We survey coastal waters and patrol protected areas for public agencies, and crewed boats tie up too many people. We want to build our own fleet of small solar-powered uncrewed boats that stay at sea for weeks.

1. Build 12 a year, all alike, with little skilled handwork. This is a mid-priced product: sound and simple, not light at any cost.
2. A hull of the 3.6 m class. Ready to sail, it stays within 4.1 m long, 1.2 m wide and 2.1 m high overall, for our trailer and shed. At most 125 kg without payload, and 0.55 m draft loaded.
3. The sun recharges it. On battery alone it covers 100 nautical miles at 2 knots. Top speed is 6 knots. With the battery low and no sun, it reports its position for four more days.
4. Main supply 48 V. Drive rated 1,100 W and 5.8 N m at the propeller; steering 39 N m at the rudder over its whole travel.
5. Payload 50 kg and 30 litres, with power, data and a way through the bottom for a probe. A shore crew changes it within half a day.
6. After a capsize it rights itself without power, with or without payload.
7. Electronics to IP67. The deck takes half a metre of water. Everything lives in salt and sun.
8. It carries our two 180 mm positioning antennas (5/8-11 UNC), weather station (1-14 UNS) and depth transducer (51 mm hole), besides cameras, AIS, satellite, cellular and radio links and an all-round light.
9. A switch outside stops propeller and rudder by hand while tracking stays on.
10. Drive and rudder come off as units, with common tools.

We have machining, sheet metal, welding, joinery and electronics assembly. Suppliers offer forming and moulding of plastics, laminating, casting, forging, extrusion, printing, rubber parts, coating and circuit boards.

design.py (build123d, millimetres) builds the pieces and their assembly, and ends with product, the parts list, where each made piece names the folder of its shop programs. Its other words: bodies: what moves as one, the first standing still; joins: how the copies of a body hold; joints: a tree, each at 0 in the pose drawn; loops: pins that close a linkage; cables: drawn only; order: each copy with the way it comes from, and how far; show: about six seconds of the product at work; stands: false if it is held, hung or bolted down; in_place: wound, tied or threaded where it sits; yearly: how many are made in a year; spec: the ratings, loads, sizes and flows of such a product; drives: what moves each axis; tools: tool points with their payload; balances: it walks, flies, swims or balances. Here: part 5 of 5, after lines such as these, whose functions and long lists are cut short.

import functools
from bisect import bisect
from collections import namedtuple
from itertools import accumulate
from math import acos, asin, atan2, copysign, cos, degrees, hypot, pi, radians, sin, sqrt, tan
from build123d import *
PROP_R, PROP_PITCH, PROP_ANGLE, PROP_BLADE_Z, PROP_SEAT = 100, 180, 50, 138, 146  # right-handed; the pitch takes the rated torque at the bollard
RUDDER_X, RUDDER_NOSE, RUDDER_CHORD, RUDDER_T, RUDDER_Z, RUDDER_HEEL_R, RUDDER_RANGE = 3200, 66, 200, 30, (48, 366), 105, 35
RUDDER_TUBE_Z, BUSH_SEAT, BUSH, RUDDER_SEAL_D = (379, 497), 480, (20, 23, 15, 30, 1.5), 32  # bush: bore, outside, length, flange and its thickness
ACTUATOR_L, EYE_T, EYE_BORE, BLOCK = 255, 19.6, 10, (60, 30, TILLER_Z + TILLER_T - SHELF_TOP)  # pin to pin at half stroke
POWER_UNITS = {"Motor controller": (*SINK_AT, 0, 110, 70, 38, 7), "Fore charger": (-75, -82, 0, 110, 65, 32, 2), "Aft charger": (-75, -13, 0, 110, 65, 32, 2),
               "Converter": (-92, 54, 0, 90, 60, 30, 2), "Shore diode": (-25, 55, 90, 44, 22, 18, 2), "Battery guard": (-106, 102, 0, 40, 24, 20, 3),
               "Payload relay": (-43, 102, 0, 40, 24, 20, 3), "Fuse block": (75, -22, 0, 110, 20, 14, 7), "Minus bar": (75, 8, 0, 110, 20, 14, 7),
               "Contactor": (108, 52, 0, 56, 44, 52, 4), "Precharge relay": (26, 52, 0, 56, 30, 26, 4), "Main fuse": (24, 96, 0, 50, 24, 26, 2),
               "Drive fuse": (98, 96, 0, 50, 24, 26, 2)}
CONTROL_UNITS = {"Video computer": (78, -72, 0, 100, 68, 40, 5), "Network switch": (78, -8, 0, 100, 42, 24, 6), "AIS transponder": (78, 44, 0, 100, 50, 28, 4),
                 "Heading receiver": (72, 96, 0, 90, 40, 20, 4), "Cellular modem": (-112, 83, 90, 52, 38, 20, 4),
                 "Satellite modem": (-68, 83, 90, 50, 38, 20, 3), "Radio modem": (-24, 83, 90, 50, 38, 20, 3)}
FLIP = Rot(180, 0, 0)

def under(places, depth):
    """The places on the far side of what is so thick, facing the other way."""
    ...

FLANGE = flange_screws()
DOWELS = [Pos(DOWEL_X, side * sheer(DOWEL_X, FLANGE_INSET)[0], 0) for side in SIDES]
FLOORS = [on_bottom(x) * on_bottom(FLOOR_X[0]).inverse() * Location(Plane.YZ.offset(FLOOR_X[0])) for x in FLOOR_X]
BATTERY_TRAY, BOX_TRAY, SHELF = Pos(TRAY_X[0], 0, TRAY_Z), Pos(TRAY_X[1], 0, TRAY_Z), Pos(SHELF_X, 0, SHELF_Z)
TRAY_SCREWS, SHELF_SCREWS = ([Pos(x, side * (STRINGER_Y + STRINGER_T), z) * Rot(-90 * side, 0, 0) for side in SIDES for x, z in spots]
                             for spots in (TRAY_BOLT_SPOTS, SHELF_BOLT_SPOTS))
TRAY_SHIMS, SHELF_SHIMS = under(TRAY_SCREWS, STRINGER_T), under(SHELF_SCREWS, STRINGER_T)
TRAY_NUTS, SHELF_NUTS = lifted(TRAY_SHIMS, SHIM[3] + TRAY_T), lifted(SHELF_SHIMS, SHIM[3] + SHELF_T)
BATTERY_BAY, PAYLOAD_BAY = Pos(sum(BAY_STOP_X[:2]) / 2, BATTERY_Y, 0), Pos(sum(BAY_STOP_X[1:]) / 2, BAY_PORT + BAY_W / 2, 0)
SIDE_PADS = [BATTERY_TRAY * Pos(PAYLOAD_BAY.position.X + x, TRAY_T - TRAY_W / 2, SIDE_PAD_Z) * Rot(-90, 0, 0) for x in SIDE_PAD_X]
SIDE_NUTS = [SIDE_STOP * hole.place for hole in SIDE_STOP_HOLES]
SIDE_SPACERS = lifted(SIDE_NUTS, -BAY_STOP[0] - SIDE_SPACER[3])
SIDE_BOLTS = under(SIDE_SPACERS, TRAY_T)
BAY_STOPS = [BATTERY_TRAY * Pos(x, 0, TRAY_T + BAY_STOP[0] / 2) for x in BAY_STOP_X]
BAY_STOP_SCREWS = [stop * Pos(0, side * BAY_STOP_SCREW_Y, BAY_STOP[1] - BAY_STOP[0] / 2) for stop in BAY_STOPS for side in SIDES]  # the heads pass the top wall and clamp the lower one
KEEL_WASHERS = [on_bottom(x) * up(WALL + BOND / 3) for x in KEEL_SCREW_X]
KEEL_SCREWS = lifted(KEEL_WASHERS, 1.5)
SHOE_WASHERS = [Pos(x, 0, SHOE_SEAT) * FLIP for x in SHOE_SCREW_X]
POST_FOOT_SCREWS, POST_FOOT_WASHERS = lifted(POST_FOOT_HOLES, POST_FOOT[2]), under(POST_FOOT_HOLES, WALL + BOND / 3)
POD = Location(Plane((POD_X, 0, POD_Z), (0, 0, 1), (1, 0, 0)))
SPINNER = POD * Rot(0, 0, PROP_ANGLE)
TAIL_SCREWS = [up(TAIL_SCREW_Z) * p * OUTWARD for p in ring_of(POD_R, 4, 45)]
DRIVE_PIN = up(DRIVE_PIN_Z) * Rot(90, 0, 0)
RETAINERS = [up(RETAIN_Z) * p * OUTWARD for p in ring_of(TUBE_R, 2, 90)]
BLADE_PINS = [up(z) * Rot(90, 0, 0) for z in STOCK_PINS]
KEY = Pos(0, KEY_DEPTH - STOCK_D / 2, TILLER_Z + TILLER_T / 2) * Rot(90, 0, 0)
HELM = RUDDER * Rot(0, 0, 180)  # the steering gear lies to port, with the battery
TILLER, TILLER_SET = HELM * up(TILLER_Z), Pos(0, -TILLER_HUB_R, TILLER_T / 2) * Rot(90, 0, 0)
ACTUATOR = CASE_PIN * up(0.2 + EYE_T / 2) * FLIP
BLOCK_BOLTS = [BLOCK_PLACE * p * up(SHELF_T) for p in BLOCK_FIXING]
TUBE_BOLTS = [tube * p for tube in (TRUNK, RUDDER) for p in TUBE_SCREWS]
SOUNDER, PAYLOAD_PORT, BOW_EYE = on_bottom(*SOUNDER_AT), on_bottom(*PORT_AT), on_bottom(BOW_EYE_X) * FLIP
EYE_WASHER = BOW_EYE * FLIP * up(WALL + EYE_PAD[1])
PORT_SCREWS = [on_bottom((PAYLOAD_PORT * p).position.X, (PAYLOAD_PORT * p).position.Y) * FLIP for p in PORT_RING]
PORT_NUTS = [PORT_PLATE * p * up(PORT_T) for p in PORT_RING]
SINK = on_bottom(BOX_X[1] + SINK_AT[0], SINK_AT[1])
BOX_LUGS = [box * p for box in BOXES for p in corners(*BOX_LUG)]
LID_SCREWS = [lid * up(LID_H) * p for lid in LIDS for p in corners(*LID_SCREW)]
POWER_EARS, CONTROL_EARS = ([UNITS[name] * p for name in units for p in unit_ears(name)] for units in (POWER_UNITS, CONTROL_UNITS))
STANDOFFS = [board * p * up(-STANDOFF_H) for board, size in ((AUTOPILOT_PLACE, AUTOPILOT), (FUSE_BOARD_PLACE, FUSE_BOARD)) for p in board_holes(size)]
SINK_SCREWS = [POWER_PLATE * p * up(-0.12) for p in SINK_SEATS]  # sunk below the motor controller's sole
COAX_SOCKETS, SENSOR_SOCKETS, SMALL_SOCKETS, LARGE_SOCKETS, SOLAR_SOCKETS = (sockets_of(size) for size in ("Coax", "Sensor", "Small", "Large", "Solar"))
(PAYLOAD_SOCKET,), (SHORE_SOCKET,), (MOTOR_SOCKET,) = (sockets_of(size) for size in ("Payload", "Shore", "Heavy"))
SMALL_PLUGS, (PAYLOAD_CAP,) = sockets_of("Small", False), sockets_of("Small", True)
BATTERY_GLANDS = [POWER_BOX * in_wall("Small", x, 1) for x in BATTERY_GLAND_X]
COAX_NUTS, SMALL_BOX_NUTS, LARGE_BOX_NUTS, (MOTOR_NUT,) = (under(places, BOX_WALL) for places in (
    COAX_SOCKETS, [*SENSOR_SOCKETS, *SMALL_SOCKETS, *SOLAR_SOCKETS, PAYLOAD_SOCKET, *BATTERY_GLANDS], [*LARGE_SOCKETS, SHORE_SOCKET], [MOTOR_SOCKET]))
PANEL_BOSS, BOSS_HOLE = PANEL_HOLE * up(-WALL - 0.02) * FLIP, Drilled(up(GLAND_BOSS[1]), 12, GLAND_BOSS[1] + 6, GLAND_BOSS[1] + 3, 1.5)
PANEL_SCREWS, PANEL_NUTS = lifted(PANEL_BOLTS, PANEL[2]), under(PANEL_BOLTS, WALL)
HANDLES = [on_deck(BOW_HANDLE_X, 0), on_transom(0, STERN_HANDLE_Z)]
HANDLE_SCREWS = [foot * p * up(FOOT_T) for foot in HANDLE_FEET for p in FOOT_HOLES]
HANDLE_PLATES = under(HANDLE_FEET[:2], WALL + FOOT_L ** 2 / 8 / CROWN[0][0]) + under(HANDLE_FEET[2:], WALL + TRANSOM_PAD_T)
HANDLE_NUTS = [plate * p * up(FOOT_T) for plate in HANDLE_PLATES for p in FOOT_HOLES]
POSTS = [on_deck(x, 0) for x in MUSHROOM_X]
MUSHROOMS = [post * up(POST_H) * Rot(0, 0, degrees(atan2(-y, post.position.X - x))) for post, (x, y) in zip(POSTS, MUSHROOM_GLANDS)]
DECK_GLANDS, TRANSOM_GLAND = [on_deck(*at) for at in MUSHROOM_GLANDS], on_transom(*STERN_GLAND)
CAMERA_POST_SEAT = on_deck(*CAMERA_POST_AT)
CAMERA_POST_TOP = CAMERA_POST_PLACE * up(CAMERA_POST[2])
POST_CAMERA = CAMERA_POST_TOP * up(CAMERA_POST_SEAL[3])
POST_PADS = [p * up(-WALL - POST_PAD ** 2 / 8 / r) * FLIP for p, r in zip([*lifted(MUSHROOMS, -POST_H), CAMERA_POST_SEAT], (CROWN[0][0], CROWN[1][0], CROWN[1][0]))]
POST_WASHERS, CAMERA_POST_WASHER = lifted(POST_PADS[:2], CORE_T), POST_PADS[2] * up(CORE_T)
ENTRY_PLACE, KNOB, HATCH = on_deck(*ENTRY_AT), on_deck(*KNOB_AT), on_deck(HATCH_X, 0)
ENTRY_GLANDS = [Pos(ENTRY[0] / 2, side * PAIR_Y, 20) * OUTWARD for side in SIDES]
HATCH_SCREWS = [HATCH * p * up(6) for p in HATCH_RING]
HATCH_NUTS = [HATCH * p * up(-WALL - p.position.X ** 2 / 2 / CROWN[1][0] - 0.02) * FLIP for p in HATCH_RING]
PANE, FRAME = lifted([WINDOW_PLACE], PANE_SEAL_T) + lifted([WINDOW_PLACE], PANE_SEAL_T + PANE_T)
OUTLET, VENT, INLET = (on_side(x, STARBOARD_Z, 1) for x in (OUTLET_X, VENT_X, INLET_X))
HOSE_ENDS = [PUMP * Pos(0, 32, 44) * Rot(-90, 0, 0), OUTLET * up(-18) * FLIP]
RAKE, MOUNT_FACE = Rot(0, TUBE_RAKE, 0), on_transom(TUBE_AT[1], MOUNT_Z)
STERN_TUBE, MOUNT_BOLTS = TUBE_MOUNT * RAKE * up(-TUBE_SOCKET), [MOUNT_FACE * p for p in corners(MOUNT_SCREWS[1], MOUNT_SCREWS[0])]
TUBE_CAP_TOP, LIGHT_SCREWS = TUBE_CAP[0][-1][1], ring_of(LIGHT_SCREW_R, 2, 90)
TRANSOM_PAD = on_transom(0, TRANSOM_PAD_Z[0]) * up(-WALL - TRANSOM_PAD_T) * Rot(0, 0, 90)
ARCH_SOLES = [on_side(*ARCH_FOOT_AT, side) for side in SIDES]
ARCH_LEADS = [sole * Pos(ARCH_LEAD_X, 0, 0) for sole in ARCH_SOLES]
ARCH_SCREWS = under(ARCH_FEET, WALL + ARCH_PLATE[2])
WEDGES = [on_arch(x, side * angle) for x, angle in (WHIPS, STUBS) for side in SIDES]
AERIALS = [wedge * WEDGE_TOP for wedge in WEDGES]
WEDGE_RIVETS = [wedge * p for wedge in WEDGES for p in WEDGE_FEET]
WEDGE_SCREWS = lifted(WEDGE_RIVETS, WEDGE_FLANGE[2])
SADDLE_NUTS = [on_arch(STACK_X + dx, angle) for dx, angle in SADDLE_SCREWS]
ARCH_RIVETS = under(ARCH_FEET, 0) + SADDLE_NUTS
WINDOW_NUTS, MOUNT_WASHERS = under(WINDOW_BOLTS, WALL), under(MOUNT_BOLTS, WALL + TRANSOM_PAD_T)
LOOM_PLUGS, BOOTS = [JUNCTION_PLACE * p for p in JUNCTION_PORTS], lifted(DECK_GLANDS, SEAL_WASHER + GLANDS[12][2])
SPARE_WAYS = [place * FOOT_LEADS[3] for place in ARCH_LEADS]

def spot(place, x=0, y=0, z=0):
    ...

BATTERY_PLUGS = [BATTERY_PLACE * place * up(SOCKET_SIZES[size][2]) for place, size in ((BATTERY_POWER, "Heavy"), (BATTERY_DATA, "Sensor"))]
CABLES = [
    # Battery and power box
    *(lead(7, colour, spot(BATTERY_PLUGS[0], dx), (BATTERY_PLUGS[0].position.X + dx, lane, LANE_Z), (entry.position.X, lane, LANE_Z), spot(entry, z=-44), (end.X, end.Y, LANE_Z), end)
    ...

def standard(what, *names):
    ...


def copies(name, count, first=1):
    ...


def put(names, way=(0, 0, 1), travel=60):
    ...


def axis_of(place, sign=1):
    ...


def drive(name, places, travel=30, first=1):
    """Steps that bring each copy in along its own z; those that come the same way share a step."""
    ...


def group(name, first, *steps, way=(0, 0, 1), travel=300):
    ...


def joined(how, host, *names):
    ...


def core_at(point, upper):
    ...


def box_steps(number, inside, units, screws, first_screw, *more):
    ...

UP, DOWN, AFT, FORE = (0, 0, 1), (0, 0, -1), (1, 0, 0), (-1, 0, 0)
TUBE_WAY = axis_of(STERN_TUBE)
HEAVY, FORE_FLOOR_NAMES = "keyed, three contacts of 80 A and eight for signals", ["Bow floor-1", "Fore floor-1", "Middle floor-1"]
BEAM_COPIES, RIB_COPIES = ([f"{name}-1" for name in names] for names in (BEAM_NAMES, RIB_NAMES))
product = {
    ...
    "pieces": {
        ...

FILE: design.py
        **standard("ISO4762 M6x12", "Retaining screw"), **standard("ISO4762 M5x22", "Handle screw"), **standard("ISO4762 M5x16", "Box screw"),
        **standard("ISO4762 M5x35", "Stern handle screw"), **standard("ISO10642 M4x20", "Anode screw"),
        **standard("ISO4762 M4x12", "Tube screw", "Light screw"), **standard("ISO4762 M4x35", "Lid screw"), **standard("ISO4762 M4x8", "Plate screw", "Bracket screw"),
        **standard("ISO4762 M3x12", "Camera screw"), **standard("ISO4762 M3x8", "Sensor screw", "Unit screw"), **standard("ISO4762 M3x6", "Board screw"),
        **standard("ISO10642 M4x12", "Tail screw", "Sink screw"), **standard("ISO4026 M5x8", "Tiller set screw"),
    },
    "bodies": {
        "hull": ["Hull-1"],
        "propeller": ["Propeller shaft-1", "Rotor-1", "Front bearing inner-1", "Rear bearing inner-1", "Drive pin-1", "Propeller-1", "Propeller washer-1", "Propeller nut-1"],
        "rudder": ["Rudder stock-1", "Rudder blade-1", *copies("Blade pin", 2), "Tiller key-1", "Tiller-1", "Tiller set screw-1", "Sensor magnet-1", "Pivot screw-2"],
        "actuator": ["Actuator case-1", "Eye bush-1"],
        "actuator rod": ["Actuator rod-1", "Eye bush-2"],
    },
    # The strut and the handles are TIG welded. Keel, arch and printed pieces are bonded with structural adhesive, the motor with retaining compound; the aerials' wedges are only bedded.
    # Plywood is bedded on the shells in 1 mm of elastic polyurethane adhesive, which takes up their growth in the sun; it is drawn touching
    "joins": [
        *joined("glue", "Hull-1", "Bow core-1", *copies("Side core", 2), "Stern core-1", *copies("Stringer", 2), "Fore bulkhead-1", "Middle bulkhead-1", "Aft bulkhead-1",
                *RIB_COPIES, *copies("Floor", FLOORS), *FORE_FLOOR_NAMES, *copies("Tube foot", 2), "Bilge pump-1", "Leak probe-1", "Keel-1", "Keel post-1", "Post foot-1",
                "Depth sounder-1", "Heat sink-1", "Bow eye pad-1"),
        ["Post foot-1", "Keel post-1", "glue"], ["Sink gasket-1", "Power box-1", "glue"],
        *(join for stringer in copies("Stringer", 2) for join in joined("glue", stringer, *RIB_COPIES)),
        *(join for end in ("Bow", "Stern") for k in (1, 2) for join in joined("glue", f"{end} core-{k}", *copies("Side core", 2, 2 * k - 1))),
        *joined("glue", "Bow gasket-1", *copies("Side gasket", 2)), *joined("glue", "Stern gasket-1", *copies("Side gasket", 2)),
        *joined("glue", "Deck-1", "Bow core-2", *copies("Side core", 2, 3), "Stern core-2", "Arch-1", *copies("Solar laminate", 2), "Cable entry-1",
                "Clip pad-1", "Loom junction-1", *copies("Handle foot", 4), *copies("Handle plate", 2), *copies("Antenna post", 2), "Hatch ring-1", "Arch frame-1", "Transom pad-1",
                "Transom gland-1", "Bilge outlet-1", "Vent-1", "Isolator-1", *BEAM_COPIES, "Gland boss-1", *copies("Post pad", POST_PADS)),
        *(join for shell in ("Deck-1", "Arch-1") for join in joined("glue", shell, "Port fillet-1", "Starboard fillet-1")),
        ["Window frame-1", "Window pane-1", "glue"], *([boot, gland, "glue"] for boot, gland in zip(copies("Cable boot", 2), copies("Deck gland", 2))),
        *joined("glue", "Clip pad-1", *copies("Solar connector", 2)),
        ["Eye bush-1", "Actuator case-1", "press"], ["Eye bush-2", "Actuator rod-1", "press"],
        *([copy, core_at(place.position, upper), "glue"] for names, places in ((("Flange spacer", "Flange insert"), FLANGE), (("Flange dowel", "Dowel bush"), DOWELS))
          for upper, name in enumerate(names) for copy, place in zip(copies(name, places), places)),
        *([cells, laminate, "glue"] for cells, laminate in zip(copies("Solar cells", 2), copies("Solar laminate", 2))),  # laminated by the panel's maker
        *joined("glue", "Battery tray-1", "Battery mat-1", "Payload mat-1", *copies("Side pad", SIDE_PADS)),
        ["Pod trunk-1", "Tube foot-1", "glue"], ["Rudder tube-1", "Tube foot-2", "glue"],
        ["Strut tube-1", "Pod housing-1", "weld"], ["Strut fairing-1", "Strut tube-1", "glue"], ["Stator-1", "Pod housing-1", "glue"],
        *joined("press", "Propeller shaft-1", "Front bearing inner-1", "Rear bearing inner-1"), ["Rotor-1", "Propeller shaft-1", "glue"],
        # Seals, bushes and spring pins are sold with their own oversize and drawn at the size of their holes
        *joined("press", "Tail cap-1", *copies("Shaft seal", 2)), *joined("press", "Rudder tube-1", *copies("Rudder bush", 2), *copies("Rudder seal", 2)),
        *joined("press", "Rudder blade-1", *copies("Blade pin", 2)), ["Rudder blade-1", "Rudder stock-1", "glue"], ["Sensor magnet-1", "Rudder stock-1", "glue"],
        ["Drive pin-1", "Propeller shaft-1", "press"], *joined("press", "Arch-1", *copies("Foot seal", 2), "Crown seal-1"), ["Blanking pin-1", "Foot seal-1", "press"], ["Blanking pin-2", "Foot seal-2", "press"],
        *joined("tie", "Battery tray-1", *copies("Battery strap", 2), *copies("Payload strap", 2)), *joined("tie", "Battery-1", *copies("Battery strap", 2)),  # drawn tight by cam buckles
        *joined("weld", "Handle-1", *copies("Handle foot", 2)), *joined("weld", "Handle-2", *copies("Handle foot", 2, 3)),
        *joined("glue", "Tube mount-1", "Stern antenna-1", "Stern tube-1"), ["Tube cap-1", "Stern tube-1", "glue"],
        *joined("crimp", "Arch-1", *copies("Rivet nut", ARCH_RIVETS), *copies("Wedge rivet nut", WEDGE_RIVETS)), *joined("glue", "Arch-1", *copies("Aerial wedge", 4), "Stack saddle-1"),
        *joined("press", "Stack saddle-1", *copies("Saddle insert", 3)),  # melted in
        *joined("glue", "Stack base-1", "Stack saddle-1"), ["Weather mount-1", "Stack cap-1", "glue"],
    ],
    "joints": [
        {"name": "propeller", "type": "hinge", "on": "hull", "moves": "propeller", "at": list(spot(POD, z=PROP_BLADE_Z)), "axis": [-1, 0, 0]},  # positive is ahead
        {"name": "rudder", "type": "hinge", "on": "hull", "moves": "rudder", "at": [RUDDER_X, 0, RUDDER_TUBE_Z[0]], "axis": [0, 0, 1], "range": [-RUDDER_RANGE, RUDDER_RANGE]},
        {"name": "actuator swing", "type": "hinge", "on": "hull", "moves": "actuator", "at": list(ACTUATOR.position), "axis": [0, 0, 1]},
        {"name": "actuator stroke", "type": "slide", "on": "actuator", "moves": "actuator rod", "at": list(ACTUATOR.position), "axis": [1, 0, 0]},
    ],
    "loops": [{"between": ["actuator rod", "rudder"], "at": list(spot(ACTUATOR, ACTUATOR_L)), "axis": [0, 0, 1]}],
    "drives": [
        {"joint": "propeller", "by": ["Stator-1", "Rotor-1"], "rated": 5.8, "peak": 12, "speed": 1800 * 6, "brake": False},
        {"joint": "rudder", "by": ["Actuator case-1", "Actuator rod-1"], "rated": 39, "peak": 60, "speed": 12.6, "brake": False},
    ],
    "tools": [{"on": "Battery tray-1", "at": list(spot(BATTERY_TRAY * PAYLOAD_BAY, z=80)), "payload_kg": 50}],
    # It swims. The righting lever is 120 mm at 30 degrees. Battery, stern tube and payload all roll it the same way from upside down, where the lever is never less than
    # 10 mm light, 6 with 3 litres in the arch, 4 with the stern tube torn off, 16 with 50 kg of a module's width, and 3 with 50 kg that fill the widest bay up to the beams
    "balances": True,
    "stands": False,  # it floats, and lies in a cradle ashore
    "cables": CABLES,
    "order": [
        {"put": ["Hull-1"]},
        *(put(name) for name in ("Bow core-1", copies("Side core", 2), "Stern core-1", copies("Flange spacer", FLANGE), copies("Flange dowel", DOWELS))),
        put(RIB_COPIES, travel=220), put(copies("Stringer", 2), travel=250), put(["Fore bulkhead-1", "Middle bulkhead-1", "Aft bulkhead-1"], travel=260), put([*copies("Floor", FLOORS), *FORE_FLOOR_NAMES], travel=220),
        put("Keel-1", DOWN, 80), *group("post", "Keel post-1", put("Post foot-1"), way=DOWN, travel=80), *drive("Keel washer", KEEL_WASHERS), *drive("Keel screw", KEEL_SCREWS, 40),
        *drive("Post foot seal", POST_FOOT_SCREWS), *drive("Post foot screw", POST_FOOT_SCREWS), *drive("Post foot washer", POST_FOOT_WASHERS), *drive("Post foot nut", POST_FOOT_WASHERS),
        *(put(name, axis_of(BOW_EYE)) for name in ("Bow eye seal-1", "Bow eye-1")), *(put(f"Bow eye {name}-1", axis_of(EYE_WASHER)) for name in ("pad", "washer", "nut")),

        put("Depth sounder-1", axis_of(SOUNDER, -1), 90), put("Sounder washer-1", axis_of(SOUNDER), 90), put("Sounder nut-1", axis_of(SOUNDER), 90),
        put("Heat sink-1", axis_of(SINK, -1), 90), *(put(name, axis_of(SINK), 90) for name in ("Sink washer-1", "Sink nut-1")),
        put("Payload gasket-1", axis_of(PAYLOAD_PORT)), put("Payload plate-1", axis_of(PAYLOAD_PORT)),
        *drive("Payload screw seal", PORT_SCREWS), *drive("Payload screw", PORT_SCREWS), *drive("Payload nut", PORT_NUTS),
        put(["Bilge pump-1", "Leak probe-1"], travel=220), put("Hose clip-1", axis_of(HOSE_ENDS[0]), 30),
        # The shelf comes with both tubes on it, and their feet find their own places on the skin
        *group("shelf", "Drive shelf-1", put("Actuator block-1"), *drive("Block screw", BLOCK_BOLTS), put(copies("Stop post", 2)), put(copies("Stop screw", 2)),
               put(copies("Stop washer", 2), DOWN), put(copies("Stop nut", 2), DOWN),
               *group("trunk", "Pod trunk-1", put("Trunk ring-1", DOWN, 20), put("Trunk ring-2", UP, 40), travel=130),
               *group("rudder tube", "Rudder tube-1", put("Rudder bush-1", DOWN, 30), put("Rudder bush-2", UP, 40), put("Rudder seal-1", UP, 30), put("Rudder seal-2", UP, 30), travel=110),
               put(copies("Tube screw", TUBE_BOLTS)), put(copies("Tube foot", 2), DOWN), travel=220),
        put(copies("Shelf shim", SHELF_SHIMS)), *drive("Shelf screw", SHELF_SCREWS), *drive("Shelf nut", SHELF_NUTS, 15),
        *group("pod", "Pod housing-1", put("Strut tube-1", UP, 30), put("Strut fairing-1", UP, 360), put(["Stator-1", "Windings-1"], AFT, 100), put("Strut socket-1"),
               *group("rotor", "Propeller shaft-1", put("Rotor-1", AFT, 140), put(["Front bearing inner-1", "Front bearing outer-1"], FORE, 20),
                      put(["Rear bearing inner-1", "Rear bearing outer-1"], AFT, 90), way=AFT, travel=110),
               *group("tail", "Tail cap-1", put("Tail ring-1", FORE, 15), put("Shaft seal-1", AFT, 20), put("Shaft seal-2", AFT, 20), way=AFT, travel=90),
               *drive("Tail screw", [POD * p for p in TAIL_SCREWS]), put("Anode-1", FORE, 30), put(copies("Anode screw", 2), FORE, 30), put("Nose stud-1", FORE, 30), put("Pod nose-1", FORE, 30),
               put("Drive pin-1", axis_of(SPINNER * DRIVE_PIN), 40), put("Propeller-1", AFT), put("Propeller washer-1", AFT), put("Propeller nut-1", AFT), way=DOWN, travel=200),
        *drive("Retaining screw", RETAINERS), put("Strut plug-1"),
        *group("rudder", "Rudder stock-1", put("Rudder blade-1", DOWN, 230), *drive("Blade pin", BLADE_PINS, 40), way=DOWN, travel=170),
        put("Thrust washer-1"), put("Tiller key-1", axis_of(HELM * KEY), 15), put("Tiller-1"), put("Tiller set screw-1", axis_of(TILLER * TILLER_SET), 20), put("Sensor magnet-1"),
        *group("sensor", "Sensor bracket-1", put("Angle sensor-1", DOWN, 20), put(copies("Sensor screw", 2)), travel=80), put(copies("Bracket screw", 2)),
        put(["Actuator case-1", "Actuator rod-1"]), put(copies("Eye bush", 2)), put(copies("Pivot screw", 2)),
        put("Keel shoe-1", DOWN, 120), *drive("Shoe washer", SHOE_WASHERS, 70), *drive("Shoe screw", SHOE_WASHERS, 130),
        *group("battery tray", "Battery tray-1", put(["Battery mat-1", "Payload mat-1"]), put(copies("Bay stop", BAY_STOPS)), put(copies("Bay stop screw", BAY_STOP_SCREWS), travel=40),
               put(copies("Bay stop nut", BAY_STOP_SCREWS), DOWN), *drive("Side pad", SIDE_PADS), put(copies("Side stop spacer", SIDE_SPACERS)), put("Side stop-1"),
               *drive("Side stop bolt", SIDE_BOLTS, 50), *drive("Side stop nut", SIDE_NUTS),
               put("Battery-1"), {"put": copies("Battery strap", 2) + copies("Payload strap", 2), "in_place": "threaded"}, travel=200),
        *group("box tray", "Box tray-1",
               *box_steps(0, ["Control plate-1"], [f"{name}-1" for name in CONTROL_UNITS], CONTROL_EARS, len(POWER_EARS) + 1, put(copies("Standoff", STANDOFFS), travel=130),
                          put(["Autopilot board-1", "Fuse board-1"], travel=130), put(copies("Board screw", STANDOFFS), travel=130)),
               *box_steps(1, ["Sink gasket-1", "Power plate-1"], [*copies("Solar charger", 2), *(f"{name}-1" for name in POWER_UNITS if "charger" not in name and name != "Motor controller")],
                          POWER_EARS[2:], 3),
               *drive("Coax socket", COAX_SOCKETS), *drive("Small socket", SMALL_SOCKETS), *drive("Large socket", LARGE_SOCKETS), *drive("Motor socket", [MOTOR_SOCKET]),
               *drive("Sensor socket", SENSOR_SOCKETS), *drive("Solar socket", SOLAR_SOCKETS), *drive("Payload power socket", [PAYLOAD_SOCKET]), *drive("Shore socket", [SHORE_SOCKET]),
               *drive("Battery gland", BATTERY_GLANDS), *drive("Coax socket nut", COAX_NUTS, 15), *drive("Small socket nut", SMALL_BOX_NUTS, 15),
               *drive("Large socket nut", LARGE_BOX_NUTS, 15), *drive("Motor socket nut", [MOTOR_NUT], 12),
               put(copies("Box screw", BOX_LUGS)), put(copies("Box nut", BOX_LUGS), DOWN), travel=200),
        # The power plate is screwed to the heat sink first, and the tray is then bolted where it lies
        put(copies("Sink screw", SINK_SCREWS), travel=130), put(copies("Tray shim", TRAY_SHIMS)), *drive("Tray screw", TRAY_SCREWS), *drive("Tray nut", TRAY_NUTS, 9),
        put("Motor controller-1", travel=130), put(copies("Unit screw", 2), travel=130),
        put(copies("Box seal", 2)), put(copies("Box lid", 2)), put(copies("Lid screw", LID_SCREWS)), *drive("Coax plug", COAX_SOCKETS), *drive("Small plug", SMALL_PLUGS),
        *drive("Payload cap", [PAYLOAD_CAP]), *drive("Large plug", LARGE_SOCKETS), *drive("Motor plug", [MOTOR_SOCKET]), *drive("Sensor plug", SENSOR_SOCKETS),
        *drive("Solar plug", SOLAR_SOCKETS), *drive("Payload power cap", [PAYLOAD_SOCKET]), *drive("Shore plug", [SHORE_SOCKET]),
        *drive("Battery data plug", BATTERY_PLUGS[1:]), *drive("Battery plug", BATTERY_PLUGS[:1]),
        *(put(name) for name in ("Bow gasket-1", copies("Side gasket", 2), "Stern gasket-1")),
        *group("deck", "Deck-1", *(put(name, DOWN) for name in ("Bow core-2", copies("Side core", 2, 3), "Stern core-2", copies("Flange insert", FLANGE), copies("Dowel bush", DOWELS))),
               put([*BEAM_COPIES, "Arch frame-1"], DOWN, 200), put("Transom pad-1", axis_of(TRANSOM_PAD, -1), 30), *drive("Gland boss", [PANEL_BOSS]), *drive("Panel gland", [PANEL_BOSS]),
               *(put([f"Solar laminate-{k}", f"Solar cells-{k}"]) for k in (1, 2)), *drive("Panel screw seal", PANEL_SCREWS), *drive("Panel screw", PANEL_SCREWS), *drive("Panel nut", PANEL_NUTS),
               *(step for k, place in enumerate(HANDLES) for step in group(f"handle {k + 1}", f"Handle-{k + 1}", put(copies("Handle foot", 2, 2 * k + 1), axis_of(place, -1), 20),
                                                                           way=axis_of(place), travel=60)),
               *drive("Handle screw seal", HANDLE_SCREWS), *drive("Handle screw", HANDLE_SCREWS[:4]), *drive("Stern handle screw", HANDLE_SCREWS[4:], 45),
               *drive("Handle plate", HANDLE_PLATES), *drive("Handle nut", HANDLE_NUTS),
               *drive("Sealing washer", DECK_GLANDS), *drive("Deck gland", DECK_GLANDS), *drive("Transom gland", [TRANSOM_GLAND]), *drive("Bilge outlet", [OUTLET], 50), *drive("Vent", [VENT]),
               *drive("Small locknut", under([*DECK_GLANDS, VENT], 0)), *drive("Large locknut", under([TRANSOM_GLAND, OUTLET], 0), 40),
               *drive("Cable boot", BOOTS), *drive("Charge inlet", [INLET]), *drive("Charge inlet nut", [INLET * FLIP]), *drive("Charge cap", [INLET]),
               *drive("Hose clip", HOSE_ENDS[1:], first=2), *drive("Post pad", POST_PADS),
               *drive("Antenna post", POSTS), *drive("Post washer", POST_WASHERS), *drive("Post screw", POST_WASHERS, 45), *drive("Mushroom antenna", MUSHROOMS),
               *(put(f"{name}-1", axis_of(CAMERA_POST_SEAT), 30) for name in ("Camera post seal", "Camera post")), *drive("Hollow screw washer", [CAMERA_POST_WASHER]),
               *drive("Hollow screw", [CAMERA_POST_WASHER], 50), *drive("Camera post seal", [CAMERA_POST_TOP], first=2), *drive("Post camera", [POST_CAMERA]),
               *drive("Cable entry", [ENTRY_PLACE]), *drive("Entry gland", [ENTRY_PLACE * p for p in ENTRY_GLANDS]), put("Clip pad-1"), put(copies("Solar connector", 2)),
               *drive("Isolator", [KNOB], 40), *drive("Isolator nut", [KNOB * FLIP], 40), put("Loom junction-1", DOWN), *drive("Loom plug", LOOM_PLUGS),
               *drive("Hatch ring", [HATCH]), *drive("Hatch screw seal", HATCH_SCREWS), *drive("Hatch screw", HATCH_SCREWS),
               *drive("Hatch nut", HATCH_NUTS), *drive("Hatch lid", [HATCH]),
               *(put(name, axis_of(FRAME)) for name in ("Window gasket-1", "Window pane-1", "Window frame-1", copies("Window screw seal", 6), copies("Window screw", 6))),
               *drive("Window nut", WINDOW_NUTS),
               *group("arch", "Arch-1", *drive("Rivet nut", ARCH_RIVETS), *drive("Wedge rivet nut", WEDGE_RIVETS),
                      *(step for k, (wedge, aerial) in enumerate(zip(WEDGES, AERIALS), 1) for step in group(
                          f"wedge {k}", f"Aerial wedge-{k}", put(f"Aerial socket-{k}", axis_of(aerial, -1), 40), put(f"Aerial socket nut-{k}", axis_of(aerial), 20), way=axis_of(wedge), travel=30)),
                      *drive("Wedge screw", WEDGE_SCREWS), *drive("Whip antenna", AERIALS[:2]), *drive("Stub antenna", AERIALS[2:]),
                      put("Crown seal-1"), *group("saddle", "Stack saddle-1", put(copies("Saddle insert", 3)), travel=40), *drive("Saddle sleeve", SADDLE_NUTS, 50),
                      *drive("Saddle washer", SADDLE_NUTS, 50), *drive("Saddle screw", SADDLE_NUTS, 50), put(copies("Tie rod", 3)),
                      *(put(name, travel=170) for name in ("Stack base-1", "Collar ring-1")),
                      *group("collar", "Stack collar-1", put("Glass ring-1"), put("Stack camera-1"), put(copies("Camera screw", 2), DOWN), travel=140),
                      put("Camera glass-1", travel=110), *group("cap", "Stack cap-1", put("Glass ring-2", DOWN), travel=80),
                      put("Weather mount-1"), put(copies("Tie seal", 3)), put(copies("Tie nut", 3)), put("Head seal-1"), put("Weather head-1"), travel=450),
               *drive("Arch plate", under(ARCH_SOLES, 0)), *drive("Arch screw", ARCH_SCREWS), *drive("Foot seal", under(ARCH_LEADS, 0)), *drive("Blanking pin", under(SPARE_WAYS, 0)),
               {"put": ["Port fillet-1", "Starboard fillet-1"], "in_place": "poured"},
               *(put(name, axis_of(MOUNT_FACE)) for name in ("Mount gasket-1", "Tube mount-1")), *drive("Mount screw seal", MOUNT_BOLTS), *drive("Mount screw", MOUNT_BOLTS, 50),
               *drive("Mount washer", MOUNT_WASHERS), *drive("Mount nut", MOUNT_WASHERS),
               put("Stern antenna-1", TUBE_WAY, 120), put("Tube foam-1", TUBE_WAY, 1260), put("Stern tube-1", TUBE_WAY, 1260), put("Tube cap-1", TUBE_WAY),
               put("LED light-1", TUBE_WAY), put(copies("Light screw", LIGHT_SCREWS), TUBE_WAY), travel=260),
        put(copies("Flange screw seal", FLANGE), DOWN, 20), put(copies("Flange screw", FLANGE), DOWN, 50),
    ],
    "show": [
        {"light": True, "move": {"propeller": 1080}, "seconds": 1.2, "steady": True},
        {"move": {"propeller": 3240, "rudder": 27}, "seconds": 2.2, "steady": True},  # as far as the actuator turns it in the time
        {"move": {"propeller": 7200, "rudder": -27}, "seconds": 4.4, "steady": True},
        {"move": {"propeller": 9360, "rudder": 0}, "seconds": 2.2, "steady": True},
    ],
    "spec": {"grams": 100000, "volts": 48, "watts": 1100, "ip": 67,
             "loads": [{"joint": "rudder", "newton_metres": 39}, {"joint": "propeller", "newton_metres": 5.8}]},
}
